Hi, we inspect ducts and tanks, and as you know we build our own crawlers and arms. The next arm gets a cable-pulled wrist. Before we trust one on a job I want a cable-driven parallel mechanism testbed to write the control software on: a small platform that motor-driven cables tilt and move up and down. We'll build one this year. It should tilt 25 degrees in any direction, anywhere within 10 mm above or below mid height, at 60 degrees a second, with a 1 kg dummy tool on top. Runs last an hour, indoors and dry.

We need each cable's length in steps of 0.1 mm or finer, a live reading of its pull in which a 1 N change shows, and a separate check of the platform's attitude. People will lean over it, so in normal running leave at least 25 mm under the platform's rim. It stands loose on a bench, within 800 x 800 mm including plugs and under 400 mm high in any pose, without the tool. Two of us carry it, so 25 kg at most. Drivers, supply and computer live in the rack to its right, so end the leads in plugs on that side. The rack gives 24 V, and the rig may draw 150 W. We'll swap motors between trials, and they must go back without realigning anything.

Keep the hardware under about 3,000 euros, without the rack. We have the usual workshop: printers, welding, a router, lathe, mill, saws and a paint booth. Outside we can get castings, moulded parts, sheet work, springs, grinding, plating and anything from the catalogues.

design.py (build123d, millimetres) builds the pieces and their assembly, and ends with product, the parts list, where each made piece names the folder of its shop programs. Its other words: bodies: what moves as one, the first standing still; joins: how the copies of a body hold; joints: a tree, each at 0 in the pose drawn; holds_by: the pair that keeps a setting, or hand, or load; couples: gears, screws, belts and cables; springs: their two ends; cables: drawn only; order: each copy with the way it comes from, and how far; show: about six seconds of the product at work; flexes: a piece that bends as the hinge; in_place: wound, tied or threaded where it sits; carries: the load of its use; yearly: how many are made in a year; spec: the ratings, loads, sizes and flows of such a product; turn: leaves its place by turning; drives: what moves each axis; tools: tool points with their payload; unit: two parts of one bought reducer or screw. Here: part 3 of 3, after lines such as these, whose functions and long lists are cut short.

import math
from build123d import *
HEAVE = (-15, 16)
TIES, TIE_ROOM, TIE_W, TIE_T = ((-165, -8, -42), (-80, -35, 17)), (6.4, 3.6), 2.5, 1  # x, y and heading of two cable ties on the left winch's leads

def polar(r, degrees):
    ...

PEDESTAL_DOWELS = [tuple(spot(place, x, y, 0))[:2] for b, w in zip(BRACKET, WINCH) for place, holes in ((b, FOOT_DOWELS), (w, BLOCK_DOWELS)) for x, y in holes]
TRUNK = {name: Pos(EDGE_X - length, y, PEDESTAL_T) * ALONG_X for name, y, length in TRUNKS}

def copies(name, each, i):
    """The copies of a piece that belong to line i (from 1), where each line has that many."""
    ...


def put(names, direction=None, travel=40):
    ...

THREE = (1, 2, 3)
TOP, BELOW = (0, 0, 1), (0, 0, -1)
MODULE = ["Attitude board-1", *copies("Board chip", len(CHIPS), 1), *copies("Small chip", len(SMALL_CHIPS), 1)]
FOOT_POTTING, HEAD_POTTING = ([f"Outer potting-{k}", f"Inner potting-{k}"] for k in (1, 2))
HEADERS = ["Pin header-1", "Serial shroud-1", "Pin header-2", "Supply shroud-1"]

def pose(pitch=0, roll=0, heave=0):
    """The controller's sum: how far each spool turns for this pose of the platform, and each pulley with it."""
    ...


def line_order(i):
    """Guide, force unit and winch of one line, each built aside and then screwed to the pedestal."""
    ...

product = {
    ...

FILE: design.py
    "order": [
        put("Pedestal-1"), put(copies("Foot dowel", len(PEDESTAL_DOWELS), 1), TOP),
        *(step for i in THREE for step in line_order(i)),
        *(put(f"{name} duct-1", TOP) for name in TRUNK),
        *({"group": f"pillar {k}", "steps": [put(f"Pillar-{k}"), put(f"Pillar screw-{k}", BELOW)]} for k in range(1, 5)), *(put(f"@pillar {k}", TOP) for k in range(1, 5)),
        # The free spring is potted on the upturned platform first, then on the base, each time in a split PTFE dam on the degreased and roughened disc.
        # While the epoxy cures, a jig centres the spring and holds the discs parallel, with pins in their rows of holes.
        # The cords are then reeved and knotted, and the leads are laid and tied before the lids go on.
        {"group": "spine", "steps": [put("Moving platform-1"), put("Spring-1", BELOW), {**put(HEAD_POTTING), "in_place": "poured"}]},
        put("Fixed base-1", TOP), put(copies("Base bolt", 4, 1), TOP), put(copies("Warning label", 3, 1), TOP), put("@spine", TOP), {**put(FOOT_POTTING), "in_place": "poured"},
        put(copies("Knot", 3, 1) + copies("Spool knot", 3, 1), TOP),
        {"group": "attitude module", "steps": [put(MODULE), put(HEADERS, TOP), put("Board tape-1", BELOW)]},
        put("@attitude module", TOP), put(["Supply plug-1", "Serial plug-1"], (1, 0, 0), 15),
        put(copies("Power plug", 3, 1) + copies("Signal plug", 7, 1) + ["Lead sleeve-1"], TOP), {**put([*copies("Cable tie", len(TIES), 1), "Platform tie-1", "Base tie-1"]), "in_place": "tied"},
        *(put(f"{name} lid-1", TOP) for name in TRUNK),
    ],
    "show": [
        {"move": pose(heave=HEAVE[1]), "seconds": 1}, {"move": pose(heave=-10), "seconds": 0.8}, {"move": pose(-25), "seconds": 1}, {"move": pose(25), "seconds": 1.2},
        *({"move": pose(*polar(25, a)), "seconds": 0.2, "steady": True} for a in range(30, 361, 30)),
        {"move": pose(), "seconds": 0.9},
    ],
    "carries": [{"on": ["Moving platform-1"], "newtons": 10}],
    "spec": {"grams": 21300, "volts": 24, "watts": 150,
             "loads": [{"on": f"Sensing pulley-{i}", "newtons": 270, "way": BELOW} for i in THREE]},  # twice a winch's rated pull
}
